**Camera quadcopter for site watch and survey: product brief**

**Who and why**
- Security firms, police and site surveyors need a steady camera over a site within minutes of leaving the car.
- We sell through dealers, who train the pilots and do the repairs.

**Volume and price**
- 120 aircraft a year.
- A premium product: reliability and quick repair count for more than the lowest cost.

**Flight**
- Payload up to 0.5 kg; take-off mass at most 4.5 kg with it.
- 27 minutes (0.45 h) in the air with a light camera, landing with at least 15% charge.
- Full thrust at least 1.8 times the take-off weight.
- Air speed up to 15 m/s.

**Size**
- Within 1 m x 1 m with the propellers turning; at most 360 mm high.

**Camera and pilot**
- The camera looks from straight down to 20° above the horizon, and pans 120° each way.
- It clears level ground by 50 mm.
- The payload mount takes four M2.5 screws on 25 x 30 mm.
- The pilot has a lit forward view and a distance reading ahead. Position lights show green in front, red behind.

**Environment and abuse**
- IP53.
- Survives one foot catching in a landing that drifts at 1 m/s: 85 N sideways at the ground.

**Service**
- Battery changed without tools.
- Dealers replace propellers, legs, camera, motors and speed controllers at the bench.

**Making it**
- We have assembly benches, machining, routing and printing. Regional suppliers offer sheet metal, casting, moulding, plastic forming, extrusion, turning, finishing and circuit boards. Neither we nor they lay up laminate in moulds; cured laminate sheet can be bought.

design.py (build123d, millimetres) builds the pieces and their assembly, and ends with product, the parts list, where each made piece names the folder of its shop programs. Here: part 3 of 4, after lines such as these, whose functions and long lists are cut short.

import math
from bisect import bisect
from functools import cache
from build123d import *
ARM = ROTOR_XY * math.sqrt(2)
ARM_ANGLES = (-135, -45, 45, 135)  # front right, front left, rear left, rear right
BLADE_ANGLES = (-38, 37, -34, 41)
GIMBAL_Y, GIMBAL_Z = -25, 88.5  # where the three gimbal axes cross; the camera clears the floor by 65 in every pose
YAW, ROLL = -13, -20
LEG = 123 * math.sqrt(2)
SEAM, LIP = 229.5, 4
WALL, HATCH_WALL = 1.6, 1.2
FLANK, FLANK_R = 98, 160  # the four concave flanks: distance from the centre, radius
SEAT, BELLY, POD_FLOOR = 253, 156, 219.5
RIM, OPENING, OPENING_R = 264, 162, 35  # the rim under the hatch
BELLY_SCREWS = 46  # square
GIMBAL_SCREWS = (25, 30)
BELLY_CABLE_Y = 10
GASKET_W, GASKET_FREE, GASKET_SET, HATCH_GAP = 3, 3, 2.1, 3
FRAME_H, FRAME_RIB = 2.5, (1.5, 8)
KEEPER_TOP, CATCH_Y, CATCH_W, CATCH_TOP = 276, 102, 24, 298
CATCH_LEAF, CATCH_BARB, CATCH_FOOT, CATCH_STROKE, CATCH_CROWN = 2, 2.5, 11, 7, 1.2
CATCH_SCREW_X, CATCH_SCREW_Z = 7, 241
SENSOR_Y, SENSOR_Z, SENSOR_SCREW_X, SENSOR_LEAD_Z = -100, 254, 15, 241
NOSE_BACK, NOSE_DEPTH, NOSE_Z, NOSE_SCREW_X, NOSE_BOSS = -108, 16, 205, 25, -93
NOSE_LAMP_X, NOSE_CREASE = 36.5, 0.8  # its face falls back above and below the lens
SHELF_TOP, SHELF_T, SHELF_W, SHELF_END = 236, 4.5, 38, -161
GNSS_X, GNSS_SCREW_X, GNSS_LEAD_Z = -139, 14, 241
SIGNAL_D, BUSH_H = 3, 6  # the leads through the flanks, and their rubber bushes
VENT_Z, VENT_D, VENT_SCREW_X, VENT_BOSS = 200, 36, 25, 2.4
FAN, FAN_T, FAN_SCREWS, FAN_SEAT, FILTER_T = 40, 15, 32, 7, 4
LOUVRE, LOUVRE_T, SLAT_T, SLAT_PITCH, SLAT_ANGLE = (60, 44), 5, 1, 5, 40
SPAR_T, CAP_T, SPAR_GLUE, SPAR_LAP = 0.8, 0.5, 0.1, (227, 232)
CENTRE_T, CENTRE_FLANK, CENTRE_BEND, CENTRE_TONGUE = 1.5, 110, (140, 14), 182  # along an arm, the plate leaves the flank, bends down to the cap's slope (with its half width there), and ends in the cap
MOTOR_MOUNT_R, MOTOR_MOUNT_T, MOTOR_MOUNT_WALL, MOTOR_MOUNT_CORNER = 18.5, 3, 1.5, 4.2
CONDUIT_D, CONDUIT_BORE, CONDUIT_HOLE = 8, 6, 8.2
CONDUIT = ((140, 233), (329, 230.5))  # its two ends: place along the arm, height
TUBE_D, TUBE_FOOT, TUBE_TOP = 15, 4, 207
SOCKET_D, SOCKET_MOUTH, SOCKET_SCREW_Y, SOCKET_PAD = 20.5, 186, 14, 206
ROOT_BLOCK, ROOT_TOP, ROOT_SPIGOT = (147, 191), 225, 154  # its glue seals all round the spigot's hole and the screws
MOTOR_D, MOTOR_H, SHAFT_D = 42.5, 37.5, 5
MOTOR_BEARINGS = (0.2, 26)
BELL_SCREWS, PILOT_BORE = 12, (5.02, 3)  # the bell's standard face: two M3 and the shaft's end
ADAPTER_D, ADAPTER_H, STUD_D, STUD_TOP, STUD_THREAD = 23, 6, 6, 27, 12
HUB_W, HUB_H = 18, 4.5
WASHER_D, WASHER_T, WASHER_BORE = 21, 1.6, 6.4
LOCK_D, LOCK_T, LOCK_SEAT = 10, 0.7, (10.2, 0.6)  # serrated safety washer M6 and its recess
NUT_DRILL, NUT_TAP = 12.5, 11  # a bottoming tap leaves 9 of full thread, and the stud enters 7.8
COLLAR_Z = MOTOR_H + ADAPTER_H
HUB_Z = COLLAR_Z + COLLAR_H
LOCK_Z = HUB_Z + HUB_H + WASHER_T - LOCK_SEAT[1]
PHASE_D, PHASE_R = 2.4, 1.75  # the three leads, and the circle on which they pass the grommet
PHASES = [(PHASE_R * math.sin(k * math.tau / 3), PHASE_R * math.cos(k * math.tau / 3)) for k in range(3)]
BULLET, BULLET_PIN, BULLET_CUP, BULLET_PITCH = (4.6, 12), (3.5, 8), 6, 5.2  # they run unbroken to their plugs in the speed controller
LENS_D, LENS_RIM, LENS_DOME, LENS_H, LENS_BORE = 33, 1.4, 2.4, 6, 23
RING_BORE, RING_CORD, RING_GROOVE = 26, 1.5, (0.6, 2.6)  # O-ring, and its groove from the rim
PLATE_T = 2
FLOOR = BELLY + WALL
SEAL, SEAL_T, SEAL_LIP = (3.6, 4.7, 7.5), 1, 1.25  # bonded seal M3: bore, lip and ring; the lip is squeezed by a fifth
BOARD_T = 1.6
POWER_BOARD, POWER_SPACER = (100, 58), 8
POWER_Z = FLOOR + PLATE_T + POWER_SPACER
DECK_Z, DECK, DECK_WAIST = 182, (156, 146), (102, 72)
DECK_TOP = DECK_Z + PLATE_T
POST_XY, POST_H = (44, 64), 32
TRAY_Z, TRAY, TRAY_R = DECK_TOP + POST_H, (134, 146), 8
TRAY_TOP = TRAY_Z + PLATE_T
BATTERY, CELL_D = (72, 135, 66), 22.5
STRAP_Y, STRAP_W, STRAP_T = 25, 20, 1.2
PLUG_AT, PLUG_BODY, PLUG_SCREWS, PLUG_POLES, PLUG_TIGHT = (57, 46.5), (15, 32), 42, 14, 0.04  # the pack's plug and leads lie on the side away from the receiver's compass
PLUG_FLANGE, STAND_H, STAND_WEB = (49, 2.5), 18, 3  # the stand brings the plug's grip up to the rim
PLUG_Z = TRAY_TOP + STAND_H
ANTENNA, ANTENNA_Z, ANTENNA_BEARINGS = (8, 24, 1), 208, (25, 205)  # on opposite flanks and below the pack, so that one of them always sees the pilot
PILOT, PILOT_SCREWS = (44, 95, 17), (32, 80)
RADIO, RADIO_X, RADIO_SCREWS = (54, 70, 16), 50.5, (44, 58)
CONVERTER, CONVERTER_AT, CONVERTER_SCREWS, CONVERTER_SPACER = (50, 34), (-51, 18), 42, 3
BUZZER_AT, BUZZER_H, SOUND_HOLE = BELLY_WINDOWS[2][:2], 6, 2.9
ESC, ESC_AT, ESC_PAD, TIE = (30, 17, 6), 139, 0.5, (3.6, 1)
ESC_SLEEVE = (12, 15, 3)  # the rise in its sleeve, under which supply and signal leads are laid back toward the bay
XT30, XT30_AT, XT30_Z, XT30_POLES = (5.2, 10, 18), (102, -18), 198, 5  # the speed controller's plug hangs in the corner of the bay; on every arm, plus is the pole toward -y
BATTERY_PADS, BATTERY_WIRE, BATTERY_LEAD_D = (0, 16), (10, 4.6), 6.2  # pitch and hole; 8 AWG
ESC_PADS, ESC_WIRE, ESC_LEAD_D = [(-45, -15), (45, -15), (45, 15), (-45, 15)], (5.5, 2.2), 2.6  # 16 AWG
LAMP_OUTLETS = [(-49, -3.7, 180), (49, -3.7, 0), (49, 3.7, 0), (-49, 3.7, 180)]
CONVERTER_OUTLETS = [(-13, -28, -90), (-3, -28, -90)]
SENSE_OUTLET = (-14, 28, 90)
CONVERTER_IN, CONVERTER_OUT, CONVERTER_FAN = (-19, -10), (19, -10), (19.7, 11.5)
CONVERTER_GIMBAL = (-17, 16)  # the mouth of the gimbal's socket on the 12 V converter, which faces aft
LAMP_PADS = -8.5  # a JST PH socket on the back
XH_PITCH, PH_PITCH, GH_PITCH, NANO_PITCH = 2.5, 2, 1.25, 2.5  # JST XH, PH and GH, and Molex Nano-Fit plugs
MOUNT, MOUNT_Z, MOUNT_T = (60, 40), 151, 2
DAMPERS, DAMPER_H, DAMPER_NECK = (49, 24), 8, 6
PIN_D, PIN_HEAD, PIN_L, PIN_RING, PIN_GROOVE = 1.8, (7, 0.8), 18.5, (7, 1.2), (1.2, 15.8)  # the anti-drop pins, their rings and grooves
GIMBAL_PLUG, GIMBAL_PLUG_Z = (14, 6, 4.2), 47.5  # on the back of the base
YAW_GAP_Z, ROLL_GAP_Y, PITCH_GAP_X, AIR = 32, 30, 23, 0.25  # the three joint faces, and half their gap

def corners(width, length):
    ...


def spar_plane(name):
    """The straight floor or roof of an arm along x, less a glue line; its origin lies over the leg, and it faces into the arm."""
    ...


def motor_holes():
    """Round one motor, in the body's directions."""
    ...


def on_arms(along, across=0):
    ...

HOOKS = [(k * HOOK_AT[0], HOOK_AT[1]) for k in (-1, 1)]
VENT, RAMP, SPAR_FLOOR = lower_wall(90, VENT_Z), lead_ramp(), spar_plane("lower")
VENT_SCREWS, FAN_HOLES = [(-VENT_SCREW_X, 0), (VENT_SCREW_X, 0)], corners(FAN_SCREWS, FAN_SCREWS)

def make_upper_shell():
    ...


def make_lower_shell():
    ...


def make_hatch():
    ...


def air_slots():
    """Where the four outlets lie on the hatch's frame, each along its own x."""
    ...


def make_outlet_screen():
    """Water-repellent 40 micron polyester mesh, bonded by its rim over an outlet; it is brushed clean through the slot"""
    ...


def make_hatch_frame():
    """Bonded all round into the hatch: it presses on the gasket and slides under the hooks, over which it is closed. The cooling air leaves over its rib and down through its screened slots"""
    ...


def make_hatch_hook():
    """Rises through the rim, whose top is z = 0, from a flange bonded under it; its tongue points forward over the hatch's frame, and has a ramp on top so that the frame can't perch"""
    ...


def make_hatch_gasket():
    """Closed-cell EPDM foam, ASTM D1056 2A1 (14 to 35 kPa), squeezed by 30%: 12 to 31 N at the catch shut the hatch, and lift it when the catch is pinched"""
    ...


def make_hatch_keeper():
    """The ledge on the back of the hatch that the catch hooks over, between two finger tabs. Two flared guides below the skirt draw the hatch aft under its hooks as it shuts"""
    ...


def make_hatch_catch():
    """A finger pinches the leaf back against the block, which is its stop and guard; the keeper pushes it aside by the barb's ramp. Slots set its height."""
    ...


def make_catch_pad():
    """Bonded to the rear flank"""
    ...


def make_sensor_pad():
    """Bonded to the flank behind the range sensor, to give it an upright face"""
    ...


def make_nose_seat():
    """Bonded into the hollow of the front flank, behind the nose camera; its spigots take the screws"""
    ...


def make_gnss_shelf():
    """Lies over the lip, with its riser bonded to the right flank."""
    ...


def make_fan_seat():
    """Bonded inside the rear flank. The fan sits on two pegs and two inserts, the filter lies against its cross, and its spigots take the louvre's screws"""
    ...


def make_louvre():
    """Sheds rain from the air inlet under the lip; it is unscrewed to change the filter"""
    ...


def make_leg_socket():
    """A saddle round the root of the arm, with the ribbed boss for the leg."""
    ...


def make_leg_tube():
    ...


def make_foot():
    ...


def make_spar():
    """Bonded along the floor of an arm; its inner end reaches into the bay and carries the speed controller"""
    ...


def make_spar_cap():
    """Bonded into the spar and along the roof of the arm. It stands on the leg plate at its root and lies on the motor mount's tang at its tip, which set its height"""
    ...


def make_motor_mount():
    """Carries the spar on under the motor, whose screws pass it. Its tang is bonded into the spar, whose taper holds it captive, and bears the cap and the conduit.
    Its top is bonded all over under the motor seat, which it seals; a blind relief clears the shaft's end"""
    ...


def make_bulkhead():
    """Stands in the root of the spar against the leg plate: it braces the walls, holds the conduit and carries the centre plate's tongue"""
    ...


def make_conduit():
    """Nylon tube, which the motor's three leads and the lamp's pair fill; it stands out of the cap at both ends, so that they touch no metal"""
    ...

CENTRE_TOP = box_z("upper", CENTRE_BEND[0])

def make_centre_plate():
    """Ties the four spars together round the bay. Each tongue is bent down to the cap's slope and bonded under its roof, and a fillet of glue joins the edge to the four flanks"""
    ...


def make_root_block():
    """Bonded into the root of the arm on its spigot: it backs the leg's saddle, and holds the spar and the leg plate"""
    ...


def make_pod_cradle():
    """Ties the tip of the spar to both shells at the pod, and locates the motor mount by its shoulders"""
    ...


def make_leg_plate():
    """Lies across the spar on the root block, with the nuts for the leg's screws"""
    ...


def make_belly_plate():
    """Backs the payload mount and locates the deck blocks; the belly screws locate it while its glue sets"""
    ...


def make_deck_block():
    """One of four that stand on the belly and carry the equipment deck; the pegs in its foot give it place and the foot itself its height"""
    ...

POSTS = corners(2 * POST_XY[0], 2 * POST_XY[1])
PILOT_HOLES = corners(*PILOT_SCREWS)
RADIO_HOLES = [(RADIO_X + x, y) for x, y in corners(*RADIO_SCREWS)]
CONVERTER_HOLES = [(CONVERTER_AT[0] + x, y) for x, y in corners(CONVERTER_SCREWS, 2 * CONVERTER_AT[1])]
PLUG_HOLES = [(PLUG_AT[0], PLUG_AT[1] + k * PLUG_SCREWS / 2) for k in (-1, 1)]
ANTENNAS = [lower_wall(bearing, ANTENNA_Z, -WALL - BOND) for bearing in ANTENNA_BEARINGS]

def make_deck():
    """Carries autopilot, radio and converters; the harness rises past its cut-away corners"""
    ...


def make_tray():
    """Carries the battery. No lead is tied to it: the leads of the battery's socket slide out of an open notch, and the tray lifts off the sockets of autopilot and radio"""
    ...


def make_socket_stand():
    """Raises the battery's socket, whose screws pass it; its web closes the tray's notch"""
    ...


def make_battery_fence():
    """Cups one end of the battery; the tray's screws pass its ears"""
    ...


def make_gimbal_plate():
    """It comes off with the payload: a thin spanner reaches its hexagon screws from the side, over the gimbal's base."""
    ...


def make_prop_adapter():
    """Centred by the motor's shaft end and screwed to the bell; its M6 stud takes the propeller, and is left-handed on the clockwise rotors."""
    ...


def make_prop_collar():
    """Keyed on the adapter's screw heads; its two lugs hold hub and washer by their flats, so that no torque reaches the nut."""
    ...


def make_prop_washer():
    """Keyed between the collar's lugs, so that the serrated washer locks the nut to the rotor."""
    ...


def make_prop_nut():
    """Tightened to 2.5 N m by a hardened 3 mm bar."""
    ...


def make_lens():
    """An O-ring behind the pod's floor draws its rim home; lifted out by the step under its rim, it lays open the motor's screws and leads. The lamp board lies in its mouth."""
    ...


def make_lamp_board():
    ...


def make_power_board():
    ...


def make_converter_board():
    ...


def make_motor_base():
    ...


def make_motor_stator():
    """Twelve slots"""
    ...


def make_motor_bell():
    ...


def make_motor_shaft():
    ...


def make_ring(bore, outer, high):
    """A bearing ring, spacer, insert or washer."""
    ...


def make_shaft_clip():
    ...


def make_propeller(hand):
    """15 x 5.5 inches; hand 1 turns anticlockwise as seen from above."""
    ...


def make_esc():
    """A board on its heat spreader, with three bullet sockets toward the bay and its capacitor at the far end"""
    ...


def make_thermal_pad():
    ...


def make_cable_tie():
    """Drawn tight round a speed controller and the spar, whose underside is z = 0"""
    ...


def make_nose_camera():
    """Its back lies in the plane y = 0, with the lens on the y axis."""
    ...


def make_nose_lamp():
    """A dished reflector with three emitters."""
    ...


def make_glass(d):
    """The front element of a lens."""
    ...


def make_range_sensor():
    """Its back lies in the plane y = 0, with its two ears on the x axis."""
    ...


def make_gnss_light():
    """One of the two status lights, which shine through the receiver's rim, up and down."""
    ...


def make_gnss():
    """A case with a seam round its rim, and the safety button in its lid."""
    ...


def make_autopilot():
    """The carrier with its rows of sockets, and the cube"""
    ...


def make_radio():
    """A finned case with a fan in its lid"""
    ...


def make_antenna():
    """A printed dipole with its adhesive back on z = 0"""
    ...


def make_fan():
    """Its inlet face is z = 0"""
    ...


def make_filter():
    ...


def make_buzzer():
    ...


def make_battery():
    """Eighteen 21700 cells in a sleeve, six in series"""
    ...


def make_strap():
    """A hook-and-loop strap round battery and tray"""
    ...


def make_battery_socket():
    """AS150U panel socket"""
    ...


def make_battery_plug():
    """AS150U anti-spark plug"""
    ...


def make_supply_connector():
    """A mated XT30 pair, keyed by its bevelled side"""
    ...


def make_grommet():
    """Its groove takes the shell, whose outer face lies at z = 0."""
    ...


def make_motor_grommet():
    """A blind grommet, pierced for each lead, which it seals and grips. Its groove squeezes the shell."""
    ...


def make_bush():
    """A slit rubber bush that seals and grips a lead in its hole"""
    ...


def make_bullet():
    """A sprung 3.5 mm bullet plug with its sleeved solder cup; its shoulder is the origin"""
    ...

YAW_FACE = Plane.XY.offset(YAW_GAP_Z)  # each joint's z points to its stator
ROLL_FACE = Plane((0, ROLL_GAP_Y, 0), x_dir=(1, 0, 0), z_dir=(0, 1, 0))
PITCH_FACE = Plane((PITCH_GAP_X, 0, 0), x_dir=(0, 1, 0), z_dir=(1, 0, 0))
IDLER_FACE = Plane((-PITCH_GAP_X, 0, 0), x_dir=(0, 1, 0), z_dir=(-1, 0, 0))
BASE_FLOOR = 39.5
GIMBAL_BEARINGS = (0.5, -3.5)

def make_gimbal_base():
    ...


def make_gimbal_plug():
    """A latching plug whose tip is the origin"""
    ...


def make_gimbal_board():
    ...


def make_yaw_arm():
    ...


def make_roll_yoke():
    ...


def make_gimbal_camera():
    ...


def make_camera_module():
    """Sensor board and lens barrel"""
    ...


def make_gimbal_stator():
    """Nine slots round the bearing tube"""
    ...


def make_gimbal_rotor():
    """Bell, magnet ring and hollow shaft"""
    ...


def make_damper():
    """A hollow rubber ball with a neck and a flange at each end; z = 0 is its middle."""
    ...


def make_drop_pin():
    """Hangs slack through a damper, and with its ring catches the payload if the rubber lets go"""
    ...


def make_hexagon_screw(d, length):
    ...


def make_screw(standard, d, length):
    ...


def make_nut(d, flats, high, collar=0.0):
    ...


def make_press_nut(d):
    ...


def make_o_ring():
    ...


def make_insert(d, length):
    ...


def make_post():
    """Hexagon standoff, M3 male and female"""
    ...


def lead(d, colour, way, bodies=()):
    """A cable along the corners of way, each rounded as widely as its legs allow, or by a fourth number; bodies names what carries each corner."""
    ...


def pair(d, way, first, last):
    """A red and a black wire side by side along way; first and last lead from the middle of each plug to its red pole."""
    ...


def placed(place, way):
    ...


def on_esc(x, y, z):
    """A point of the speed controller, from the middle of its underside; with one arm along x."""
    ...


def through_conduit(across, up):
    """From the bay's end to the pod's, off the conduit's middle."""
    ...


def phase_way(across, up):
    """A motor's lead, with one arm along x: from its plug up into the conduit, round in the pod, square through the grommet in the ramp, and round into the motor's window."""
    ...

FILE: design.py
def harness(yawed, rolled, base):
    board, deck, above = POWER_Z + BOARD_T, DECK_TOP + PILOT[2] - 4, TRAY_Z - 7
    small, port = board + 2, DECK_TOP + 8
    mouth = lambda spot, z: (spot[0], spot[1] + GIMBAL_Y, z)
    cables, pack, plug, socket, bend = [], BATTERY[0] / 2, PLUG_Z + 24, PLUG_Z - 10, 3 * BATTERY_LEAD_D
    arch, leave = plug + bend + 5, TRAY_TOP + BATTERY[2] - 7
    for k, colour, runs, front_y in ((-1, "red", 62, -44), (1, "black", 73, -52)):
        # the pack's leads leave at its front and run back along its side, so that the plug lifts out freely; from the socket they go to the power board, and lie down on their pads
        x, y, pad, z = PLUG_AT[0], PLUG_AT[1] + k * PLUG_POLES / 2, -k * BATTERY_WIRE[0] / 2, board + BATTERY_LEAD_D / 2
        cables += [lead(BATTERY_LEAD_D, colour, [(pack, front_y, leave), (runs, front_y, leave, bend + 5), (runs, 0, arch, 12), (x, y, arch, bend + 3), (x, y, plug)]),
                   lead(BATTERY_LEAD_D, colour, [(x, y, socket), (x, y, board, bend + 1.5), (pad, PLUG_AT[1] - 3 + 4 * k, z, bend), (pad, BATTERY_PADS[1] + GIMBAL_Y, z)])]
    cables += [lead(2, "white", [(pack, -38, leave), (45, -38, leave), (43, PLUG_AT[1], plug + 9, 7), (*PLUG_AT, plug + 9, 6.5), (*PLUG_AT, plug)]),  # the pack's SMBus: cell voltages, temperature and warnings
               lead(2, "white", [(*PLUG_AT, socket), (*PLUG_AT, above - 6, 6), (46, 44, above - 6), (36, 40, above + 3), (0, 26, above + 3), (0, 26, deck)])]
    for angle, pad, lamp in zip(ARM_ANGLES, ESC_PADS, LAMP_OUTLETS):
        arm, sx, sy = Rot(0, 0, angle), math.copysign(1, pad[0]), math.copysign(1, pad[1])
        hand, under, cup = sx * sy, DECK_Z - 4, XT30[2] / 2 - BULLET_CUP
        sleeve = lambda x, y: on_esc(x - ESC_SLEEVE[0] / 3, y, ESC[2] + ESC_SLEEVE[2] / 2)
        x, y = pad[0], pad[1] + GIMBAL_Y
        # supply of the speed controller: from the board to its connector, and on. Red lies to the right of black all the way out, on every arm
        for k, colour in ((-1, "red"), (1, "black")):
            pole, side = k * XT30_POLES / 2, k * sx * ESC_WIRE[0] / 2
            spot = (XT30_AT[0], XT30_AT[1] + pole)
            cables += [lead(ESC_LEAD_D, colour, [(x, y + side, board), (x, y + side, under, 8), (sx * (66 - sy * side), y + side, under, 9), *placed(arm, [(*spot, under, 9), (*spot, XT30_Z - cup)])]),
                       lead(ESC_LEAD_D, colour, placed(arm, [(*spot, XT30_Z + cup), (*spot, sleeve(0, 0)[2], 8), (*sleeve(-6, pole), 4), sleeve(0, pole)]))]
        cables.append(lead(1.6, "white", [(12 * sx, 42 * sy, deck), (12 * sx, 42 * sy, above), (30 * sx, 72 * sy, above), (54 * sx, 72 * sy, above + 2),
                                          *placed(arm, [(96, 14, above + 2), (116, 14, above + 9), sleeve(-6, 6), sleeve(0, 6)])]))  # its signal
        cables += [lead(PHASE_D, "black", placed(arm, phase_way(*place))) for place in PHASES]
        below, socket_x = 0.65 - CONDUIT_BORE / 2, ARM - LAMP_PADS
        along = placed(arm, [(112, -18 * hand, 227), (CONDUIT[0][0] - 6, 0, CONDUIT[0][1] + below, 4), *through_conduit(0, below), (CONDUIT[1][0] + 2, 0, CONDUIT[1][1] + below, 1.5),
                             (ARM - 16, 0, 226.6, 4), (ARM - 5, 0, 226.6, 3), (ARM - 1, 0, 240, 3.6), (socket_x, 0, 240, 3.6), (socket_x, 0, POD_FLOOR + LENS_H + 3)])
        cables += pair(1, [*along[::-1], (sx * 84, sy * 32, 222), (sx * 84, sy * 32, small + 3), (sx * 80, lamp[1] + GIMBAL_Y, small), mouth(lamp, small)],
                       Vector(0, -PH_PITCH / 2).rotate(Axis.Z, angle), (0, -sx * PH_PITCH / 2, 0))  # pod lamp
    top = DECK_TOP + CONVERTER_SPACER + BOARD_T + 2
    pole, fine = (XH_PITCH / 2, 0, 0), (GH_PITCH / 2, 0, 0)
    spot = lambda at, k: (CONVERTER_AT[0] + at[0], k * CONVERTER_AT[1] + at[1])
    for outlet, k in zip(CONVERTER_OUTLETS, (-1, 1)):  # battery rail to the converters, on the outer poles of three-pole plugs: PH at the power board, XH at the converter
        past = [(-44, -36, above - 4 + k, 8)] * (k > 0)  # the second pair passes round the 5 V plug
        way = [(outlet[0], outlet[1] + GIMBAL_Y + 7, small + 1), (outlet[0], -62, small + 1, 6), (outlet[0], -62, above - 4 + k), *past, (*spot(CONVERTER_IN, k), above - 4 + k), (*spot(CONVERTER_IN, k), top)]
        cables += pair(1.5, way, (-PH_PITCH, 0, 0), (XH_PITCH, 0, 0))
    rear, hole, z = GIMBAL_Y + 19 + GIMBAL_PLUG[1], BELLY_CABLE_Y, GIMBAL_Z + GIMBAL_PLUG_Z
    outlet_x, outlet_y = spot(CONVERTER_GIMBAL, 1)
    from_gimbal = lambda x, dy: [(x, rear, z + dy), (x, hole - dy, z + dy), (x, hole - dy, 166.5 + dy / 2, 7)]
    on_wall = lambda plane, *spots: [tuple(plane.from_local_coords(spot) + Vector(0, 0, SEAM)) for spot in spots]
    coax = [[(68, RADIO[1] / 2, port), (68, 48, port)], [(57, -RADIO[1] / 2, port), (57, -55, port), (30, -55, port - 4), (-60, -55, port - 4)]]
    yaw_way, roll_way, pitch_way = YAW_GAP_Z - 6.5, ROLL_GAP_Y + 4.6, PITCH_GAP_X + 4.1
    return cables + [
        *pair(1.5, [(*spot(CONVERTER_OUT, -1), top), (*spot(CONVERTER_OUT, -1), above + 2, 6), (-12, -34, above + 2), (-12, -34, deck)], (-NANO_PITCH / 2, 0, 0), pole),  # 5 V to the autopilot
        *pair(1.5, [(*spot(CONVERTER_OUT, 1), top), (*spot(CONVERTER_OUT, 1), above - 4), (-28, 53, above - 4), (30, 55, above - 6), (30, 46, port), (30, RADIO[1] / 2, port)], -Vector(pole), pole),  # 12 V to the radio
        lead(1.6, "white", [mouth(SENSE_OUTLET, small), (-14, 20, small), (-14, 36, DECK_Z - 3), (-14, 60, DECK_Z - 3), (-14, 60, above + 2), (-12, 34, above + 2), (-12, 34, deck)]),  # current and voltage
        lead(SIGNAL_D, "black", [(0, -42, deck), (0, -42, above + 2), (0, -80, above + 2), (0, -80, SENSOR_LEAD_Z, 10), (0, SENSOR_Y, SENSOR_LEAD_Z)]),  # range sensor
        lead(SIGNAL_D, "black", [(-12, 26, deck), (-12, 26, above + 1), (-44, 22, above + 1), (-80, 0, above + 1), (-80, 0, GNSS_LEAD_Z, 10), (GNSS_X + 25.5, 0, GNSS_LEAD_Z)]),  # receiver, CAN
        lead(1.6, "white", [(12, -34, deck), (12, -34, above - 2), (32, -50, above - 2), (32, -50, port), (32, -RADIO[1] / 2, port)]),  # control and telemetry
        *pair(1, [(0, 34, deck), (0, 34, above - 2), (-6, 62, above - 2), (-6, 62, FLOOR + 4), (0, 54, FLOOR + 4), (BUZZER_AT[0], BUZZER_AT[1] + 9, FLOOR + 4)], fine, fine),  # buzzer
        *pair(1, [(*spot(CONVERTER_FAN, 1), top), (*spot(CONVERTER_FAN, 1), port + 9), *on_wall(VENT, *((FAN / 2 + out, 0, -FAN_SEAT - FAN_T / 2) for out in (11, 0)))], -Vector(pole), (0, 0, GH_PITCH / 2)),  # 12 V to the fan
        lead(SIGNAL_D, "black", [(0, NOSE_BACK, NOSE_Z), (0, -79, NOSE_Z, 10), (41, -54, port + 2), (41, -RADIO[1] / 2, port + 2)]),  # nose camera: video, 12 V and lamps
        *(lead(1.2, "grey", [*way, *on_wall(wall, (0, -9, -12), (0, -9, -ANTENNA[2]))]) for way, wall in zip(coax, ANTENNAS)),  # coaxial leads
        lead(2.2, "black", [*from_gimbal(0, -1.2), (22, 36, 165.5), (22, 62, 166), (22, 62, port + 4), (42, 52, port + 2), (42, RADIO[1] / 2, port + 2)]),  # gimbal video
        lead(1.6, "black", [*from_gimbal(1.2, 1), (12, 40, 165.5), (12, 60, 165.5), (12, 60, above + 2), (0, 42, above + 2), (0, 42, deck)]),  # gimbal control
        *pair(1, [*from_gimbal(-1.2, 1), (-24, 36, 167), (-24, 62, 167), (-24, 62, top), (-24, 50, top), (outlet_x, 50, top), (outlet_x, outlet_y, top)], fine, fine),  # 12 V to the gimbal
        # the gimbal's ribbon twists in the three hollow shafts, and serves each motor and angle sensor on its way
        lead(0.4, "orange", [*placed(base, [(0, 0, BASE_FLOOR + 6), (0, 0, YAW_GAP_Z + 5, 1)]),
                             *placed(yawed, [(0, 0, yaw_way, 1.6), (0, roll_way, yaw_way, 7.2), (0, roll_way, 0, 1.6)]),
                             *placed(rolled, [(0, ROLL_GAP_Y - 6.4, 0, 1.6), (pitch_way, ROLL_GAP_Y - 6.4, 0, 10), (pitch_way, 0, 0, 1.6), (9, 0, 0, 2), (9, 3.4, 0)])],
             ["frame"] * 2 + ["gimbal yaw"] * 3 + ["gimbal roll"] * 3 + ["gimbal pitch"] * 2),
    ]


if __name__ == "__main__":
    BODY, UNDER, AHEAD, ASTERN = Pos(0, 0, SEAM), Rot(180, 0, 0), Rot(90, 0, 0), Rot(-90, 0, 0)  # a screw's head points down, forward, aft
    ARMS = [Rot(0, 0, a) for a in ARM_ANGLES]
    PODS = [Pos(x, y, 0) for x, y in on_arms(ARM)]
    MOTORS = [pod * Pos(0, 0, SEAT) for pod in PODS]
    ROTORS = [motor * Rot(0, 0, a) for motor, a in zip(MOTORS, BLADE_ANGLES)]
    BASE = Pos(0, GIMBAL_Y, GIMBAL_Z)
    YAWED = BASE * Rot(0, 0, YAW)
    ROLLED = YAWED * Rot(0, ROLL, 0)
    STATORS = [BASE * YAW_FACE.location, YAWED * ROLL_FACE.location, ROLLED * PITCH_FACE.location]
    NOSE, SENSOR = Pos(0, NOSE_BACK, NOSE_Z), Pos(0, SENSOR_Y, SENSOR_Z)
    BELLY_HOLES = [(x, y + GIMBAL_Y) for x, y in corners(BELLY_SCREWS, BELLY_SCREWS)]
    MOUNT_HOLES = [(x, y + GIMBAL_Y) for x, y in corners(*GIMBAL_SCREWS)]
    CONVERTER_Z = DECK_TOP + CONVERTER_SPACER
    SIDES = (-1, 1)
    MOTOR_SEALS = [motor * Pos(x, y, -WALL - MOTOR_MOUNT_T) * UNDER for motor in MOTORS for x, y in motor_holes()]
    NOSE_SEALS = [Pos(k * NOSE_SCREW_X, NOSE_BOSS, NOSE_Z) * ASTERN for k in SIDES]
    FAN_FACE, SPAR_PLACES = BODY * VENT.offset(-FAN_SEAT).location, [arm * BODY * SPAR_FLOOR.location for arm in ARMS]
    LEG_SCREWS = [arm * Pos(LEG, k * SOCKET_SCREW_Y, 0) for arm in ARMS for k in SIDES]
    PINS = [Pos(x, y + GIMBAL_Y, MOUNT_Z + MOUNT_T + 1.2) for x, y in corners(*DAMPERS)[::3]]

    socket, tube, foot, root_block, deck_block = make_leg_socket(), make_leg_tube(), make_foot(), make_root_block(), make_deck_block()
    motor_mount, bulkhead, conduit, screen = make_motor_mount(), make_bulkhead(), make_conduit(), make_outlet_screen()
    spar, spar_cap, cradle, leg_plate, hook = make_spar(), make_spar_cap(), make_pod_cradle(), make_leg_plate(), make_hatch_hook()
    adapter, collar, washer, prop_nut, lens, lamp, converter = make_prop_adapter(), make_prop_collar(), make_prop_washer(), make_prop_nut(), make_lens(), make_lamp_board(), make_converter_board()
    motor_base, stator, bell, shaft, clip, esc = make_motor_base(), make_motor_stator(), make_motor_bell(), make_motor_shaft(), make_shaft_clip(), make_esc()
    outer_ring, inner_ring, small_bearing = make_ring(7.8, 13, 4), make_ring(5, 7.6, 4), make_ring(4, 7, 2)
    prop_ccw, prop_cw, nose_lamp, small_glass, gnss_light = make_propeller(1), make_propeller(-1), make_nose_lamp(), make_glass(8), make_gnss_light()
    gimbal_stator, gimbal_rotor, damper, post, antenna, strap = make_gimbal_stator(), make_gimbal_rotor(), make_damper(), make_post(), make_antenna(), make_strap()
    thermal_pad, cable_tie, xt30, angle_sensor, fence = make_thermal_pad(), make_cable_tie(), make_supply_connector(), make_ring(8.5, 17, 0.8), make_battery_fence()
    m3x8, m3x10, m3x16, m3x20, m3x25 = (make_screw("ISO7380", 3, length) for length in (8, 10, 16, 20, 25))
    cap_screw, belly_screw, mount_screw = make_screw("ISO4762", 3, 10), make_screw("ISO4762", 3, 20), make_hexagon_screw(2.5, 10)
    m25x6, m25x8, m25x12, m25x25, m2x6 = *(make_screw("ISO7380", 2.5, length) for length in (6, 8, 12, 25)), make_screw("ISO7045", 2, 6)
    lock_nut, small_nut, press_nut, leg_nut, plain_washer = make_nut(3, 5.5, 2.4, 1.6), make_nut(2.5, 5, 2, 0.75), make_press_nut(2.5), make_press_nut(3), make_ring(3.2, 7, 0.5)
    motor_grommet, bush, bullet, o_ring, seal, lock = make_motor_grommet(), make_bush(), make_bullet(), make_o_ring(), make_ring(*SEAL[1:], SEAL_T), make_ring(WASHER_BORE, LOCK_D, LOCK_T)
    seal_lip, drop_pin, pin_ring = make_ring(*SEAL[:2], SEAL_LIP), make_drop_pin(), make_ring(PIN_GROOVE[0], *PIN_RING)
    insert, small_insert, long_spacer, short_spacer = make_insert(3, 5), make_insert(2, 4), make_ring(3.2, 6, POWER_SPACER), make_ring(2.7, 5, CONVERTER_SPACER)

    assembly = Compound(children=[
        BODY * make_lower_shell(),  # Lower shell-1
        BODY * make_upper_shell(),  # Upper shell-1
        BODY * make_hatch(),  # Hatch-1
        BODY * make_hatch_frame(),  # Hatch frame-1
        *[Pos(0, 0, RIM + HATCH_GAP + FRAME_H) * place * screen for place in air_slots()],  # Outlet screen
        BODY * make_hatch_keeper(),  # Hatch keeper-1
        BODY * make_hatch_catch(),  # Hatch catch-1
        BODY * make_catch_pad(),  # Catch pad-1
        Pos(0, 0, RIM) * make_hatch_gasket(),  # Hatch gasket-1
        *[Pos(x, y, RIM) * hook for x, y in HOOKS],  # Hatch hook
        BODY * make_sensor_pad(),  # Sensor pad-1
        BODY * make_nose_seat(),  # Nose seat-1
        BODY * make_gnss_shelf(),  # GNSS shelf-1
        BODY * make_fan_seat(),  # Fan seat-1
        BODY * make_louvre(),  # Louvre-1
        FAN_FACE * make_fan(),  # Fan-1
        BODY * VENT.location * make_filter(),  # Filter-1
        *[arm * BODY * socket for arm in ARMS],  # Leg socket
        *[arm * Pos(LEG, 0, TUBE_FOOT) * tube for arm in ARMS],  # Leg tube
        *[arm * Pos(LEG, 0, 0) * foot for arm in ARMS],  # Foot
        *[arm * BODY * root_block for arm in ARMS],  # Root block
        *[arm * BODY * cradle for arm in ARMS],  # Pod cradle
        *[place * spar for place in SPAR_PLACES],  # Spar
        *[arm * BODY * spar_plane("upper").location * spar_cap for arm in ARMS],  # Spar cap
        *[arm * Pos(LEG, 0, ROOT_TOP) * leg_plate for arm in ARMS],  # Leg plate
        *[arm * BODY * motor_mount for arm in ARMS],  # Motor mount
        *[arm * BODY * bulkhead for arm in ARMS],  # Bulkhead
        *[arm * BODY * conduit for arm in ARMS],  # Conduit
        Pos(0, 0, CENTRE_TOP - CENTRE_T) * Rot(0, 0, 45) * make_centre_plate(),  # Centre plate-1
        Pos(0, 0, FLOOR) * make_belly_plate(),  # Belly plate-1
        *[Rot(0, 0, math.degrees(math.atan2(y, x))) * BODY * deck_block for x, y in POSTS],  # Deck block
        Pos(0, 0, DECK_Z) * make_deck(),  # Deck-1
        *[Pos(x, y, DECK_TOP) * post for x, y in POSTS],  # Tray post
        Pos(0, 0, TRAY_Z) * make_tray(),  # Battery tray-1
        *[Pos(0, 0, TRAY_TOP) * Rot(0, 0, a) * fence for a in (0, 180)],  # Battery fence
        *[motor * motor_base for motor in MOTORS],  # Motor base
        *[motor * stator for motor in MOTORS],  # Motor stator
        *[rotor * bell for rotor in ROTORS],  # Motor bell
        *[rotor * shaft for rotor in ROTORS],  # Motor shaft
        *[motor * Pos(0, 0, z) * outer_ring for z in MOTOR_BEARINGS for motor in MOTORS],  # Motor bearing outer
        *[rotor * Pos(0, 0, z) * inner_ring for z in MOTOR_BEARINGS for rotor in ROTORS],  # Motor bearing inner
        *[rotor * Pos(0, 0, MOTOR_BEARINGS[0] - 0.7) * clip for rotor in ROTORS],  # Motor clip
        *[rotor * Pos(0, 0, MOTOR_H) * adapter for rotor in ROTORS[::2]],  # Prop adapter
        *[rotor * Pos(0, 0, MOTOR_H) * adapter for rotor in ROTORS[1::2]],  # Prop adapter LH
        *[rotor * Pos(0, 0, COLLAR_Z) * collar for rotor in ROTORS],  # Prop collar
        *[rotor * Pos(0, 0, HUB_Z) * prop_ccw for rotor in ROTORS[::2]],  # Propeller CCW
        *[rotor * Pos(0, 0, HUB_Z) * prop_cw for rotor in ROTORS[1::2]],  # Propeller CW
        *[rotor * Pos(0, 0, HUB_Z + HUB_H) * washer for rotor in ROTORS],  # Prop washer
        *[rotor * Pos(0, 0, LOCK_Z) * lock for rotor in ROTORS],  # Lock washer
        *[rotor * Pos(0, 0, LOCK_Z + LOCK_T) * Rot(0, 0, 40) * prop_nut for rotor in ROTORS[::2]],  # Prop nut
        *[rotor * Pos(0, 0, LOCK_Z + LOCK_T) * Rot(0, 0, 40) * prop_nut for rotor in ROTORS[1::2]],  # Prop nut LH
        *[place * Pos(ESC_AT - LEG, 0, SPAR_T) * thermal_pad for place in SPAR_PLACES],  # Thermal pad
        *[place * Pos(ESC_AT - LEG, 0, SPAR_T + ESC_PAD) * esc for place in SPAR_PLACES],  # Speed controller
        *[place * Pos(ESC_AT - LEG, 0, 0) * cable_tie for place in SPAR_PLACES],  # Cable tie
        *[arm * Pos(*XT30_AT, XT30_Z) * xt30 for arm in ARMS],  # Supply connector
        *[place * Pos(ESC_AT - LEG - ESC[0] / 2, k * BULLET_PITCH, SPAR_T + ESC_PAD + ESC[2] / 2) * Rot(0, 90, 0) * bullet for place in SPAR_PLACES for k in (-1, 0, 1)],  # Phase connector

        *[arm * BODY * RAMP.location * motor_grommet for arm in ARMS],  # Motor grommet
        Pos(0, BELLY_CABLE_Y, BELLY) * UNDER * make_grommet(),  # Grommet-1
        Pos(0, -FLANK - 1, SENSOR_LEAD_Z) * ASTERN * bush,  # Lead bush-1
        Pos(-FLANK - 1, 0, GNSS_LEAD_Z) * Rot(0, 90, 0) * bush,  # Lead bush-2
        Pos(0, NOSE_BOSS - BUSH_H / 2, NOSE_Z) * ASTERN * bush,  # Lead bush-3
        *[pod * Pos(0, 0, POD_FLOOR + RING_GROOVE[1] - RING_CORD / 2) * o_ring for pod in PODS],  # Lens O-ring
        *[pod * Pos(0, 0, POD_FLOOR) * lens for pod in PODS],  # Lamp lens
        *[arm * Pos(ARM, 0, POD_FLOOR + LENS_H) * Rot(0, 180, 0) * lamp for arm in ARMS[:2]],  # Green lamp board
        *[arm * Pos(ARM, 0, POD_FLOOR + LENS_H) * Rot(0, 180, 0) * lamp for arm in ARMS[2:]],  # Red lamp board
        Pos(0, GIMBAL_Y, POWER_Z) * make_power_board(),  # Power board-1
        Pos(CONVERTER_AT[0], -CONVERTER_AT[1], CONVERTER_Z) * converter,  # Converter board 5V-1
        Pos(CONVERTER_AT[0], CONVERTER_AT[1], CONVERTER_Z) * converter,  # Converter board 12V-1
        Pos(0, 0, DECK_TOP) * make_autopilot(),  # Autopilot-1
        Pos(RADIO_X, 0, DECK_TOP) * make_radio(),  # Radio air unit-1
        Pos(*BUZZER_AT, FLOOR + BUZZER_H) * UNDER * make_buzzer(),  # Buzzer-1
        *[BODY * wall.location * antenna for wall in ANTENNAS],  # Antenna
        Pos(0, 0, TRAY_TOP) * make_battery(),  # Battery-1
        *[Pos(0, k * STRAP_Y, TRAY_Z) * strap for k in SIDES],  # Battery strap
        Pos(*PLUG_AT, TRAY_TOP) * Rot(0, 0, 180) * make_socket_stand(),  # Socket stand-1
        Pos(*PLUG_AT, PLUG_Z) * make_battery_socket(),  # Battery socket-1
        Pos(*PLUG_AT, PLUG_Z + 10) * make_battery_plug(),  # Battery plug-1
        Pos(GNSS_X, 0, SHELF_TOP) * make_gnss(),  # GNSS receiver-1
        *[Pos(GNSS_X, 0, SHELF_TOP) * Rot(0, 0, a) * gnss_light for a in (0, 180)],  # GNSS light
        SENSOR * make_range_sensor(),  # Range sensor-1
        *[SENSOR * Pos(k * 5.25, -9, 0) * AHEAD * small_glass for k in SIDES],  # Range sensor lens
        NOSE * make_nose_camera(),  # Nose camera-1
        *[NOSE * Pos(k * NOSE_LAMP_X, 4 - NOSE_DEPTH, 0) * AHEAD * Rot(0, 0, 90 + 90 * k) * nose_lamp for k in SIDES],  # Nose lamp
        NOSE * Pos(0, 1 - NOSE_DEPTH, 0) * AHEAD * small_glass,  # Nose camera lens-1
        Pos(0, GIMBAL_Y, MOUNT_Z) * make_gimbal_plate(),  # Gimbal plate-1
        *[Pos(x, y + GIMBAL_Y, MOUNT_Z - DAMPER_H / 2) * damper for x, y in corners(*DAMPERS)],  # Damper
        *[place * drop_pin for place in PINS],  # Drop pin
        *[place * Pos(0, 0, -PIN_GROOVE[1] - PIN_RING[1]) * pin_ring for place in PINS],  # Drop pin ring
        BASE * Pos(0, 19, GIMBAL_PLUG_Z) * make_gimbal_plug(),  # Gimbal plug-1
        BASE * make_gimbal_base(),  # Gimbal base-1
        BASE * Pos(0, 0, BASE_FLOOR + 6) * make_gimbal_board(),  # Gimbal board-1
        YAWED * make_yaw_arm(),  # Gimbal yaw arm-1
        ROLLED * make_roll_yoke(),  # Gimbal roll yoke-1
        ROLLED * make_gimbal_camera(),  # Gimbal camera-1
        ROLLED * make_camera_module(),  # Gimbal image sensor-1
        ROLLED * Pos(0, -20, 0) * AHEAD * make_glass(10),  # Gimbal lens-1
        *[place * gimbal_stator for place in STATORS],  # Gimbal stator
        *[place * Pos(0, 0, AIR) * angle_sensor for place in STATORS],  # Gimbal angle sensor
        *[place * gimbal_rotor for place in STATORS],  # Gimbal rotor
        *[place * Pos(0, 0, z) * small_bearing for z in GIMBAL_BEARINGS for place in STATORS],  # Gimbal bearing
        ROLLED * IDLER_FACE.location * Pos(0, 0, GIMBAL_BEARINGS[0]) * small_bearing,  # Gimbal bearing-7
        *[place * seal for place in MOTOR_SEALS + NOSE_SEALS],  # Sealing washer
        *[place * Pos(0, 0, (SEAL_T - SEAL_LIP) / 2) * seal_lip for place in MOTOR_SEALS + NOSE_SEALS],  # Sealing lip
        *[place * Pos(0, 0, SEAL_T) * m3x10 for place in MOTOR_SEALS],  # Motor screw
        *[rotor * Pos(k * BELL_SCREWS / 2, 0, COLLAR_Z) * cap_screw for rotor in ROTORS for k in SIDES],  # Adapter screw
        *[place * Pos(0, 0, SOCKET_PAD) * UNDER * plain_washer for place in LEG_SCREWS],  # Socket washer
        *[place * Pos(0, 0, SOCKET_PAD - 0.5) * UNDER * m3x25 for place in LEG_SCREWS],  # Socket screw
        *[place * Pos(0, 0, ROOT_TOP + PLATE_T) * leg_nut for place in LEG_SCREWS],  # Leg nut
        *[Pos(x, y, DECK_Z) * insert for x, y in POSTS],  # Insert
        *[Pos(k * CATCH_SCREW_X, CATCH_Y, CATCH_SCREW_Z) * ASTERN * insert for k in SIDES],  # Insert
        *[FAN_FACE * Pos(x, y, 0) * UNDER * insert for x, y in FAN_HOLES[2:]],  # Insert
        *[BODY * VENT.location * Pos(x, y, VENT_BOSS) * insert for x, y in VENT_SCREWS],  # Insert
        *[FAN_FACE * Pos(x, y, -FAN_T) * UNDER * m3x20 for x, y in FAN_HOLES[2:]],  # Fan screw
        *[BODY * VENT.location * Pos(x, y, LOUVRE_T) * m3x8 for x, y in VENT_SCREWS],  # Louvre screw
        *[Pos(k * CATCH_SCREW_X, CATCH_Y + CATCH_FOOT, CATCH_SCREW_Z) * ASTERN * m3x16 for k in SIDES],  # Catch screw
        *[SENSOR * Pos(k * SENSOR_SCREW_X, 0, 0) * AHEAD * small_insert for k in SIDES],  # Sensor insert
        *[SENSOR * Pos(k * SENSOR_SCREW_X, -2, 0) * AHEAD * m2x6 for k in SIDES],  # Sensor screw
        *[place * Pos(0, 0, SEAL_T) * m3x20 for place in NOSE_SEALS],  # Nose screw
        *[Pos(GNSS_X + k * GNSS_SCREW_X, 0, SHELF_TOP - SHELF_T) * UNDER * m25x8 for k in SIDES],  # GNSS screw
        *[Pos(x, y, BELLY) * UNDER * belly_screw for x, y in BELLY_HOLES],  # Belly screw
        *[Pos(x, y, FLOOR + PLATE_T) * long_spacer for x, y in BELLY_HOLES],  # Board spacer
        *[Pos(x, y, POWER_Z + BOARD_T) * lock_nut for x, y in BELLY_HOLES],  # Lock nut
        *[Pos(x, y, MOUNT_Z) * UNDER * mount_screw for x, y in MOUNT_HOLES],  # Mount screw
        *[Pos(x, y, DECK_Z) * UNDER * m25x12 for x, y in CONVERTER_HOLES],  # Long screw
        *[Pos(x, y, MOUNT_Z + MOUNT_T) * short_spacer for x, y in MOUNT_HOLES],  # Short spacer
        *[Pos(x, y, DECK_TOP) * short_spacer for x, y in CONVERTER_HOLES],  # Short spacer
        *[Pos(x, y, FLOOR + PLATE_T) * press_nut for x, y in MOUNT_HOLES],  # Press nut
        *[Pos(x, y, TRAY_Z) * UNDER * press_nut for x, y in PLUG_HOLES],  # Press nut
        *[Pos(x, y, CONVERTER_Z + BOARD_T) * small_nut for x, y in CONVERTER_HOLES],  # Small lock nut
        *[Pos(x, y, PLUG_Z + PLUG_FLANGE[1]) * m25x25 for x, y in PLUG_HOLES],  # Plug screw
        *[Pos(x, y, DECK_Z) * UNDER * m25x6 for x, y in PILOT_HOLES + RADIO_HOLES],  # Deck screw
        *[Pos(x, y, TRAY_TOP + PLATE_T) * m3x10 for x, y in POSTS],  # Tray screw
    ])

    def named(piece, *numbers):
        """Copies of a piece: the first n, or from one number to another."""
        return [f"{piece}-{k}" for k in range(numbers[0] if len(numbers) > 1 else 1, numbers[-1] + 1)]

    def put(copies, way=None, travel=40):
        return {"put": [copies] if isinstance(copies, str) else copies, **({"from": [round(v, 4) for v in way], "travel": travel} if way else {})}

    def led_in(copy, angle, *moves):
        """By several straight moves, which are given from its place outward and for an arm along x."""
        return {"put": [copy], "path": [[round(v, 3) for v in Vector(move).rotate(Axis.Z, angle)] for move in moves]}

    def thread(d, pitch, start, end, male=False, **more):
        return {"male": male, "d": d, "pitch": pitch, "from": list(start), "to": list(end), **more}

    def made(folder, material, finish, **more):
        return {"folder": folder, "material": material, "finish": finish, **more}

    def bought(name, grams, finish="black plastic", **more):
        return {"bought": name, "grams": grams, "finish": finish, **more}

    UP, DOWN, FORE, AFT = (0, 0, 1), (0, 0, -1), (0, -1, 0), (0, 1, 0)
    OUTWARD, INWARD, FOUR = VENT.z_dir, -VENT.z_dir, (1, 2, 3, 4)
    ROTOR_NAMES = ["front right rotor", "front left rotor", "rear left rotor", "rear right rotor"]
    PROPELLERS = ["Propeller CCW-1", "Propeller CW-1", "Propeller CCW-2", "Propeller CW-2"]
    ADAPTERS, PROP_NUTS = ([f"{piece}{hand}-{k}" for k in (1, 2) for hand in ("", " LH")] for piece in ("Prop adapter", "Prop nut"))
    STUD, NUT = (STUD_D, 1, (0, 0, STUD_TOP), (0, 0, STUD_TOP - STUD_THREAD), True), (STUD_D, 1, (0, 0, 0), (0, 0, NUT_TAP))
    LAMPS = named("Green lamp board", 2) + named("Red lamp board", 2)
    WHITE, BLACK, CREAM, ANODISED, STAINLESS = "#f2f0f4 paint", "#1b1c1e plastic", "#e4dfcf plastic", "#17181a anodised", "stainless steel"
    MOTOR = "brushless outrunner motor 42.5 x 37.5, 400 rpm/V, 22 V 30 A"
    GIMBAL = "three-axis gimbal camera 4K with brushless motors, 11 to 25 V 5 W"
    GNSS = "GNSS receiver with compass, CAN, 5 V 0.6 W"
    BONDED_SEAL, DROP_PIN = "bonded seal washer M3", "gimbal anti-drop pin with snap ring"
    NOSE_CAMERA, RANGE_SENSOR = "pilot camera with two LED lamps, 12 V 4 W", "lidar range sensor 5 V 0.35 W"
    GIMBAL_BODIES = {
        "gimbal yaw": ["Gimbal yaw arm-1", "Gimbal rotor-1", "Gimbal stator-2", "Gimbal angle sensor-2", "Gimbal bearing-2", "Gimbal bearing-5"],
        "gimbal roll": ["Gimbal roll yoke-1", "Gimbal rotor-2", "Gimbal stator-3", "Gimbal angle sensor-3", "Gimbal bearing-3", "Gimbal bearing-6", "Gimbal bearing-7"],
        "gimbal pitch": ["Gimbal camera-1", "Gimbal rotor-3", "Gimbal image sensor-1", "Gimbal lens-1"],
    }
    GIMBAL_COPIES = ["Gimbal base-1", "Gimbal board-1", "Gimbal stator-1", "Gimbal angle sensor-1", "Gimbal bearing-1", "Gimbal bearing-4", *sum(GIMBAL_BODIES.values(), [])]
    motor_copies = lambda k: [f"Motor {part}-{k}" for part in ("base", "stator", "bell", "shaft", "clip")] + [f"Motor bearing {ring}-{k + n}" for ring in ("outer", "inner") for n in (0, 4)]
    heading = lambda place, way: list((place * Pos(*way)).position - place.position)

    product = {
        "name": "Surveillance quadcopter",
        "yearly": 120,
        "balances": True,
        "pieces": {
            "Lower shell": made("lower_shell", "PC-ABS", WHITE),
            "Upper shell": made("upper_shell", "PC-ABS", WHITE),
            "Hatch": made("hatch", "PC-ABS", WHITE),
            "Hatch frame": made("hatch_frame", "PA12", "white plastic"),
            "Outlet screen": made("outlet_screen", "fabric", "black fabric"),
            "Hatch keeper": made("hatch_keeper", "PA12", BLACK),
            "Hatch catch": made("hatch_catch", "PA12", BLACK),
            "Catch pad": made("catch_pad", "PA12", "white plastic"),
            "Hatch hook": made("hatch_hook", "PA12", BLACK),
            "Hatch gasket": made("hatch_gasket", "foam", "black rubber"),
            "Sensor pad": made("sensor_pad", "PA12", BLACK),
            "Nose seat": made("nose_seat", "PA12", "#f2f0f4 plastic"),
            "GNSS shelf": made("gnss_shelf", "PA12", "#e9e7e0 plastic"),
            "Fan seat": made("fan_seat", "PA12", "grey plastic"),
            "Louvre": made("louvre", "PA12", "#f2f0f4 plastic"),
            "Leg socket": made("leg_socket", "PA12", CREAM),
            "Leg tube": made("leg_tube", "aluminium 6061-T6", ANODISED),
            "Foot": made("foot", "PA12", "#d6d3cc plastic"),
            "Root block": made("root_block", "PA12", "grey plastic"),
            "Pod cradle": made("pod_cradle", "PA12", "grey plastic"),
            "Spar": made("spar", "aluminium 5052-H32", "aluminium"),
            "Spar cap": made("spar_cap", "aluminium 5052-H32", "aluminium"),
            "Leg plate": made("leg_plate", "aluminium 6061-T6", "aluminium"),
            "Centre plate": made("centre_plate", "aluminium 5052-H32", "aluminium"),
            "Motor mount": made("motor_mount", "aluminium 6061-T6", "aluminium"),
            "Bulkhead": made("bulkhead", "PA12", "grey plastic"),
            "Belly plate": made("belly_plate", "phenolic laminate", BLACK),
            "Deck block": made("deck_block", "PA12", "grey plastic"),
            "Deck": made("deck", "phenolic laminate", BLACK),
            "Battery tray": made("battery_tray", "phenolic laminate", BLACK),
            "Battery fence": made("battery_fence", "PA12", "grey plastic"),
            "Socket stand": made("socket_stand", "PA12", "grey plastic"),
            "Gimbal plate": made("gimbal_plate", "aluminium 6061-T6", ANODISED),
            "Prop adapter": made("prop_adapter", "aluminium 6061-T6", ANODISED, threads=[thread(*STUD)]),
            "Prop adapter LH": made("prop_adapter_left", "aluminium 6061-T6", ANODISED, threads=[thread(*STUD, left=True)]),
            "Prop collar": made("prop_collar", "aluminium 6061-T6", "#dcdcec anodised"),
            "Prop washer": made("prop_washer", "aluminium 6061-T6", ANODISED),
            "Prop nut": made("prop_nut", "aluminium 6061-T6", ANODISED, threads=[thread(*NUT)]),
            "Prop nut LH": made("prop_nut_left", "aluminium 6061-T6", ANODISED, threads=[thread(*NUT, left=True)]),
            "Lamp lens": made("lamp_lens", "PC", "clear"),
            "Green lamp board": made("lamp_board_green", "FR4", "white plastic"),
            "Red lamp board": made("lamp_board_red", "FR4", "white plastic"),
            "Power board": made("power_board", "FR4", "green plastic"),
            "Converter board 5V": made("converter_5v", "FR4", "green plastic"),
            "Converter board 12V": made("converter_12v", "FR4", "green plastic"),
            "Motor base": bought(MOTOR, 52, ANODISED, material="aluminium 6061-T6", threads=[thread(3, 0.5, (x, y, 0), (x, y, 5)) for x, y in motor_holes()]),  # with its leads
            "Motor stator": bought(MOTOR, 78, "copper"),
            "Motor bell": bought(MOTOR, 52, ANODISED, material="aluminium 6061-T6", threads=[thread(3, 0.5, (k * BELL_SCREWS / 2, 0, MOTOR_H), (k * BELL_SCREWS / 2, 0, MOTOR_H - 4.5)) for k in SIDES]),
            "Motor shaft": bought(MOTOR, 6.4, "steel"),
            "Motor bearing outer": bought(MOTOR, 1.7, "steel"),  # 695 ZZ
            "Motor bearing inner": bought(MOTOR, 0.7, "steel"),
            "Motor clip": bought(MOTOR, 0.2, "blackened steel"),
            "Propeller CCW": bought("carbon propeller 15 x 5.5 anticlockwise", 25, "#45434b plastic"),
            "Propeller CW": bought("carbon propeller 15 x 5.5 clockwise", 25, "#45434b plastic"),
            "Speed controller": bought("brushless speed controller 35 A, 3 to 6 cells, with heat spreader, current limit and 3.5 mm bullet sockets", 10),
            "Thermal pad": bought("self-adhesive silicone thermal pad 30 x 15 x 0.5, 3 W/mK", 0.6, "#8aa0b8 rubber", material="silicone"),
            "Cable tie": bought("heat-stabilised cable tie 3.6 x 100", 0.3, material="PA6", flexible=True),
            "Fan": bought("fan 40 x 40 x 15, 12 V 2 W, 6 l/s and 190 Pa at most, IP55", 28),
            "Filter": bought("filter disc 36 x 4, foam faced with water-repellent 40 micron mesh", 0.3, "black rubber", material="foam"),
            "Autopilot": bought("autopilot cube on carrier board, 5 V 3 W", 73, "orange plastic", threads=[thread(2.5, 0.45, (x, y, 0), (x, y, 6)) for x, y in PILOT_HOLES]),
            "Radio air unit": bought("radio air unit 5.8 GHz with fan, 12 V 8 W", 74, ANODISED, threads=[thread(2.5, 0.45, (x, y, 0), (x, y, 6)) for x, y in corners(*RADIO_SCREWS)]),
            "Antenna": bought("self-adhesive dipole antenna 5.8 GHz with coaxial lead", 1.5),
            "Buzzer": bought("piezo buzzer 5 V", 3),
            "GNSS receiver": bought(GNSS, 48.4, "#24282c plastic", threads=[thread(2.5, 0.45, (k * GNSS_SCREW_X, 0, 0), (k * GNSS_SCREW_X, 0, 5)) for k in SIDES]),
            "GNSS light": bought(GNSS, 0.3, "#5fe0a0 plastic"),
            "Range sensor": bought(RANGE_SENSOR, 5, BLACK),
            "Range sensor lens": bought(RANGE_SENSOR, 0.1, "#3a2a2c plastic"),
            "Nose camera": bought(NOSE_CAMERA, 62, BLACK, threads=[thread(3, 0.5, (k * NOSE_SCREW_X, 0, 0), (k * NOSE_SCREW_X, -6, 0)) for k in SIDES]),
            "Nose lamp": bought(NOSE_CAMERA, 2, "#dfe3e6 plastic"),
            "Nose camera lens": bought(NOSE_CAMERA, 0.2, "#0c0f14 plastic"),
            "Battery": bought("lithium-ion battery 6S3P of 45 A 21700 cells, 21.6 V 15 Ah 135 A, with 125 A fuse, protection board, thermistor and SMBus", 1400, "#2a56a8 plastic"),
            "Battery strap": bought("hook-and-loop battery strap 20 x 330", 7, "#a02020 plastic", material="fabric", flexible=True),
            "Battery socket": bought("AS150U panel socket 150 A with signal pins", 16),
            "Battery plug": bought("AS150U anti-spark plug 150 A with signal pins", 14),
            "Supply connector": bought("XT30 connector pair 30 A", 2, "yellow plastic"),
            "Gimbal plug": bought("latching plug, 10 poles", 0.5, "white plastic"),
            "Gimbal base": bought(GIMBAL, 22, "#23282b paint"),
            "Gimbal board": bought(GIMBAL, 7, "green paint"),
            "Gimbal yaw arm": bought(GIMBAL, 8, "#23282b paint"),
            "Gimbal roll yoke": bought(GIMBAL, 10, "#23282b paint"),
            "Gimbal camera": bought(GIMBAL, 16, "#23282b paint"),
            "Gimbal image sensor": bought(GIMBAL, 8, "green paint"),
            "Gimbal lens": bought(GIMBAL, 0.3, "#1c3038 plastic"),
            "Gimbal stator": bought(GIMBAL, 2.6, "copper"),
            "Gimbal angle sensor": bought(GIMBAL, 0.3, "green paint"),
            "Gimbal rotor": bought(GIMBAL, 3.8, "steel"),
            "Gimbal bearing": bought(GIMBAL, 0.3, "steel"),  # MR74, one ring on the stator's side
            "Damper": bought("silicone damper ball 10 mm", 0.7, "black rubber", material="silicone"),
            "Drop pin": bought(DROP_PIN, 0.1, material="acetal (POM)"),
            "Drop pin ring": bought(DROP_PIN, 0.1, material="acetal (POM)"),
            "Grommet": bought("rubber grommet 6 x 8", 0.2, "black rubber", material="rubber EPDM"),  # open, under the belly: it is also the drain
            "Motor grommet": bought("blind rubber grommet 8", 0.3, "black rubber", material="rubber EPDM"),
            "Lead bush": bought("slit rubber cable bush 3 x 8", 0.3, "black rubber", material="rubber EPDM"),
            "Lens O-ring": {"bought": "ORING 26x1.5", "material": "rubber EPDM"},
            "Sealing washer": bought(BONDED_SEAL, 0.2, STAINLESS, material="stainless steel 304"),
            "Sealing lip": bought(BONDED_SEAL, 0.01, "black rubber", material="rubber NBR"),
            "Lock washer": bought("serrated safety lock washer M6", 0.2, "blackened steel", material="spring steel"),
            "Phase connector": bought("bullet plug 3.5 mm 50 A, sleeved", 0.6),
            "Conduit": {"bought": f"nylon tube {CONDUIT_D} x {CONDUIT_BORE}, {CONDUIT[1][0] - CONDUIT[0][0]} long", "grams": 4.2, "finish": "black plastic", "material": "PA12"},
            "Tray post": bought("aluminium hexagon standoff M3 x 32, male and female", 2.2, "aluminium", material="aluminium 6061-T6",
                                threads=[thread(3, 0.5, (0, 0, 0), (0, 0, -6), True), thread(3, 0.5, (0, 0, POST_H), (0, 0, POST_H - 8))]),
            "Board spacer": bought("aluminium spacer 6 x 3.2 x 8", 0.4, "aluminium", material="aluminium 6061-T6"),
            "Short spacer": bought("aluminium spacer 5 x 2.7 x 3", 0.1, ANODISED, material="aluminium 6061-T6"),
            # Screws without a lock nut have a nylon locking patch, since liquid threadlocker crazes the shells; they are listed plain
            "Motor screw": {"bought": "ISO7380 M3x10"},
            "Adapter screw": {"bought": "ISO4762 M3x10"},
            "Socket screw": {"bought": "ISO7380 M3x25", "finish": STAINLESS},
            "Socket washer": {"bought": "ISO7089 M3", "finish": STAINLESS},
            "Fan screw": {"bought": "ISO7380 M3x20"},
            "Louvre screw": {"bought": "ISO7380 M3x8", "finish": STAINLESS},
            "Catch screw": {"bought": "ISO7380 M3x16"},
            "Sensor screw": {"bought": "ISO7045 M2x6"},
            "Nose screw": {"bought": "ISO7380 M3x20"},
            "GNSS screw": {"bought": "ISO7380 M2.5x8", "finish": STAINLESS},
            "Belly screw": {"bought": "ISO4762 M3x20", "finish": STAINLESS},
            "Mount screw": {"bought": "ISO4017 M2.5x10", "finish": STAINLESS},
            "Long screw": {"bought": "ISO7380 M2.5x12", "finish": STAINLESS},
            "Plug screw": {"bought": "ISO7380 M2.5x25"},
            "Deck screw": {"bought": "ISO7380 M2.5x6"},
            "Tray screw": {"bought": "ISO7380 M3x10"},
            "Insert": {"bought": "INSERT M3x5"},
            "Sensor insert": {"bought": "INSERT M2x4"},
            "Lock nut": {"bought": "ISO10511 M3"},
            "Small lock nut": {"bought": "ISO10511 M2.5"},
            "Press nut": {"bought": "CLINCH M2.5"},  # in laminate it is the broaching kind
            "Leg nut": {"bought": "CLINCH M3"},
        },
        "bodies": {
            "frame": ["Lower shell-1"],
            **{name: [f"Motor bell-{k}", f"Motor shaft-{k}", f"Motor clip-{k}", f"Motor bearing inner-{k}", f"Motor bearing inner-{k + 4}", *named("Adapter screw", 2 * k - 1, 2 * k),
                      f"Prop collar-{k}", f"Prop washer-{k}", f"Lock washer-{k}", *handed] for k, name, *handed in zip(FOUR, ROTOR_NAMES, ADAPTERS, PROPELLERS, PROP_NUTS)},
            **GIMBAL_BODIES,
        },
        "joins": [
            *([copy, "Lower shell-1", "glue"] for copy in ["Upper shell-1", "Belly plate-1", "Nose seat-1", "Fan seat-1", "Buzzer-1", *named("Antenna", 2), *named("Deck block", 4), *named("Root block", 4),
                                                           *named("Pod cradle", 4), *named("Spar", 4)]),
            *([copy, "Upper shell-1", "glue"] for copy in ["Sensor pad-1", "Catch pad-1", "GNSS shelf-1", "Hatch gasket-1", *named("Hatch hook", 2), *named("Motor mount", 4),
                                                           *named("Pod cradle", 4), *named("Spar cap", 4), "Centre plate-1"]),
            *([f"Spar-{k}", f"{other}-{k}", "glue"] for k in FOUR for other in ("Spar cap", "Root block", "Pod cradle", "Motor mount", "Bulkhead")),
            *([f"Motor mount-{k}", f"{other}-{k}", "glue"] for k in FOUR for other in ("Spar cap", "Pod cradle")),
            *([f"Conduit-{k}", f"{other}-{k}", "glue"] for k in FOUR for other in ("Motor mount", "Bulkhead")),
            *(["Centre plate-1", f"{other}-{k}", "glue"] for k in FOUR for other in ("Spar cap", "Bulkhead")),
            *([f"Leg plate-{k}", f"Root block-{k}", "glue"] for k in FOUR),
            ["Hatch frame-1", "Hatch-1", "glue"], ["Hatch keeper-1", "Hatch-1", "glue"], *([copy, "Hatch frame-1", "glue"] for copy in named("Outlet screen", 4)),
            ["Hatch keeper-1", "Hatch catch-1", "snap"],
            *([f"Leg tube-{k}", f"{end}-{k}", "glue"] for k in FOUR for end in ("Leg socket", "Foot")),
            *([f"Thermal pad-{k}", f"Speed controller-{k}", "glue"] for k in FOUR),
            *([f"Cable tie-{k}", f"{other}-{k}", "tie"] for k in FOUR for other in ("Speed controller", "Spar")),
            *([board, f"Lamp lens-{k}", "glue"] for k, board in zip(FOUR, LAMPS)),
            *([f"Lens O-ring-{k}", other, "snap"] for k in FOUR for other in (f"Lamp lens-{k}", "Lower shell-1")),
            # the knurled inserts are set in hot, and the press nuts cut their own seat; both are drawn size on size
            *([f"Insert-{k}", f"Deck block-{k}", "press"] for k in FOUR),
            *([copy, "Catch pad-1", "press"] for copy in named("Insert", 5, 6)),
            *([copy, "Fan seat-1", "press"] for copy in named("Insert", 7, 10)),
            *([copy, "Sensor pad-1", "press"] for copy in named("Sensor insert", 2)),
            *([copy, "Belly plate-1", "press"] for copy in named("Press nut", 4)),
            *([copy, "Battery tray-1", "press"] for copy in named("Press nut", 5, 6)),
            *([f"Leg nut-{k}", f"Leg plate-{(k + 1) // 2}", "press"] for k in range(1, 9)),
            *([f"Drop pin ring-{k}", f"Drop pin-{k}", "snap"] for k in (1, 2)),
            *([f"Lead bush-{k}", wall, "press"] for k, wall in zip(FOUR, ("Upper shell-1", "Upper shell-1", "Lower shell-1"))),
            *([copy, "Upper shell-1", "press"] for copy in named("Motor grommet", 4)),
            # plugs are held by their sprung contacts and pull out by hand
            ["Gimbal plug-1", "Gimbal base-1", "press"], ["Battery plug-1", "Battery socket-1", "press"],
            *([f"Phase connector-{k}", f"Speed controller-{(k + 2) // 3}", "press"] for k in range(1, 13)),
            *([copy, "Battery-1", "tie"] for copy in named("Battery strap", 2)),  # closed by hook and loop, round the tray too
        ],
        "joints": [
            *({"name": name, "type": "hinge", "on": "frame", "moves": name, "at": list(motor.position), "axis": [0, 0, 1]} for name, motor in zip(ROTOR_NAMES, MOTORS)),
            {"name": "gimbal yaw", "type": "hinge", "on": "frame", "moves": "gimbal yaw", "at": list(STATORS[0].position), "axis": [0, 0, 1], "range": [-135 - YAW, 135 - YAW]},
            {"name": "gimbal roll", "type": "hinge", "on": "gimbal yaw", "moves": "gimbal roll", "at": list(STATORS[1].position), "axis": heading(YAWED, AFT), "range": [-30 - ROLL, 30 - ROLL]},
            {"name": "gimbal pitch", "type": "hinge", "on": "gimbal roll", "moves": "gimbal pitch", "at": list(STATORS[2].position), "axis": heading(ROLLED, (-1, 0, 0)), "range": [-90, 25]},
        ],
        "drives": [
            # 400 rpm/V is 0.024 N m/A: 19 A rated, 30 A peak, 6500 rpm under load
            *({"joint": name, "by": [f"Motor stator-{k}", f"Motor bell-{k}"], "rated": 0.45, "peak": 0.7, "speed": 39000} for k, name in zip(FOUR, ROTOR_NAMES)),
            *({"joint": name, "by": [f"Gimbal stator-{k}", f"Gimbal rotor-{k}"], "rated": 0.02, "peak": 0.03, "speed": 90} for k, name in zip(FOUR, GIMBAL_BODIES)),
        ],
        "tools": [{"on": "Gimbal plate-1", "at": [0, GIMBAL_Y, MOUNT_Z], "payload_kg": 0.5}],
        # Battery rail: 21.6 V (25.2 V full) from the pack by its 150 A plug, which is the isolator, and 8 AWG soldered to the power board: 23 A in hover, 68 A at full throttle, 76 A rated, 120 A peak.
        #   The pack gives 135 A and has its own 125 A fuse. The rail feeds four 35 A speed controllers (XT30, 16 AWG), which limit their current to 30 A, each with three sockets for its motor's own leads;
        #   and, through 125 V fuses that break 300 A on this rail, both converters and four pod lamps.
        # 5 V rail, 3 A, from its converter: autopilot, and by the autopilot's ports the GNSS receiver (CAN), range sensor (serial) and buzzer.
        # 12 V rail, 3 A, from its converter: the bay's fan, which runs whenever the pack is plugged in, the radio air unit with its own fan, and by the radio's video lead the nose camera and its lamps;
        #   and, through a 1 A electronic limiter, the gimbal (0.4 A), which doesn't bear the full pack's voltage.
        # On the converters each rail has a plug of its own: battery three-pole XH, 12 V two-pole XH (the gimbal's GH), 5 V latching Nano-Fit.
        # On the power board the converters have three-pole PH sockets and the lamps two-pole PH, which no 12 V lead fits.
        # Autopilot: one signal lead to each speed controller, serial leads to radio and gimbal, the pack's SMBus, by which it lands before the protection would cut off, and an analogue lead from the shunt amplifier and the voltage divider.
        # The gimbal's own board drives its three motors and reads their Hall sensors by the ribbon. The rotors are sensorless and have no brakes; the radio's stop command disarms them.
        "cables": harness(YAWED, ROLLED, BASE),
        "order": [
            put("Lower shell-1"),
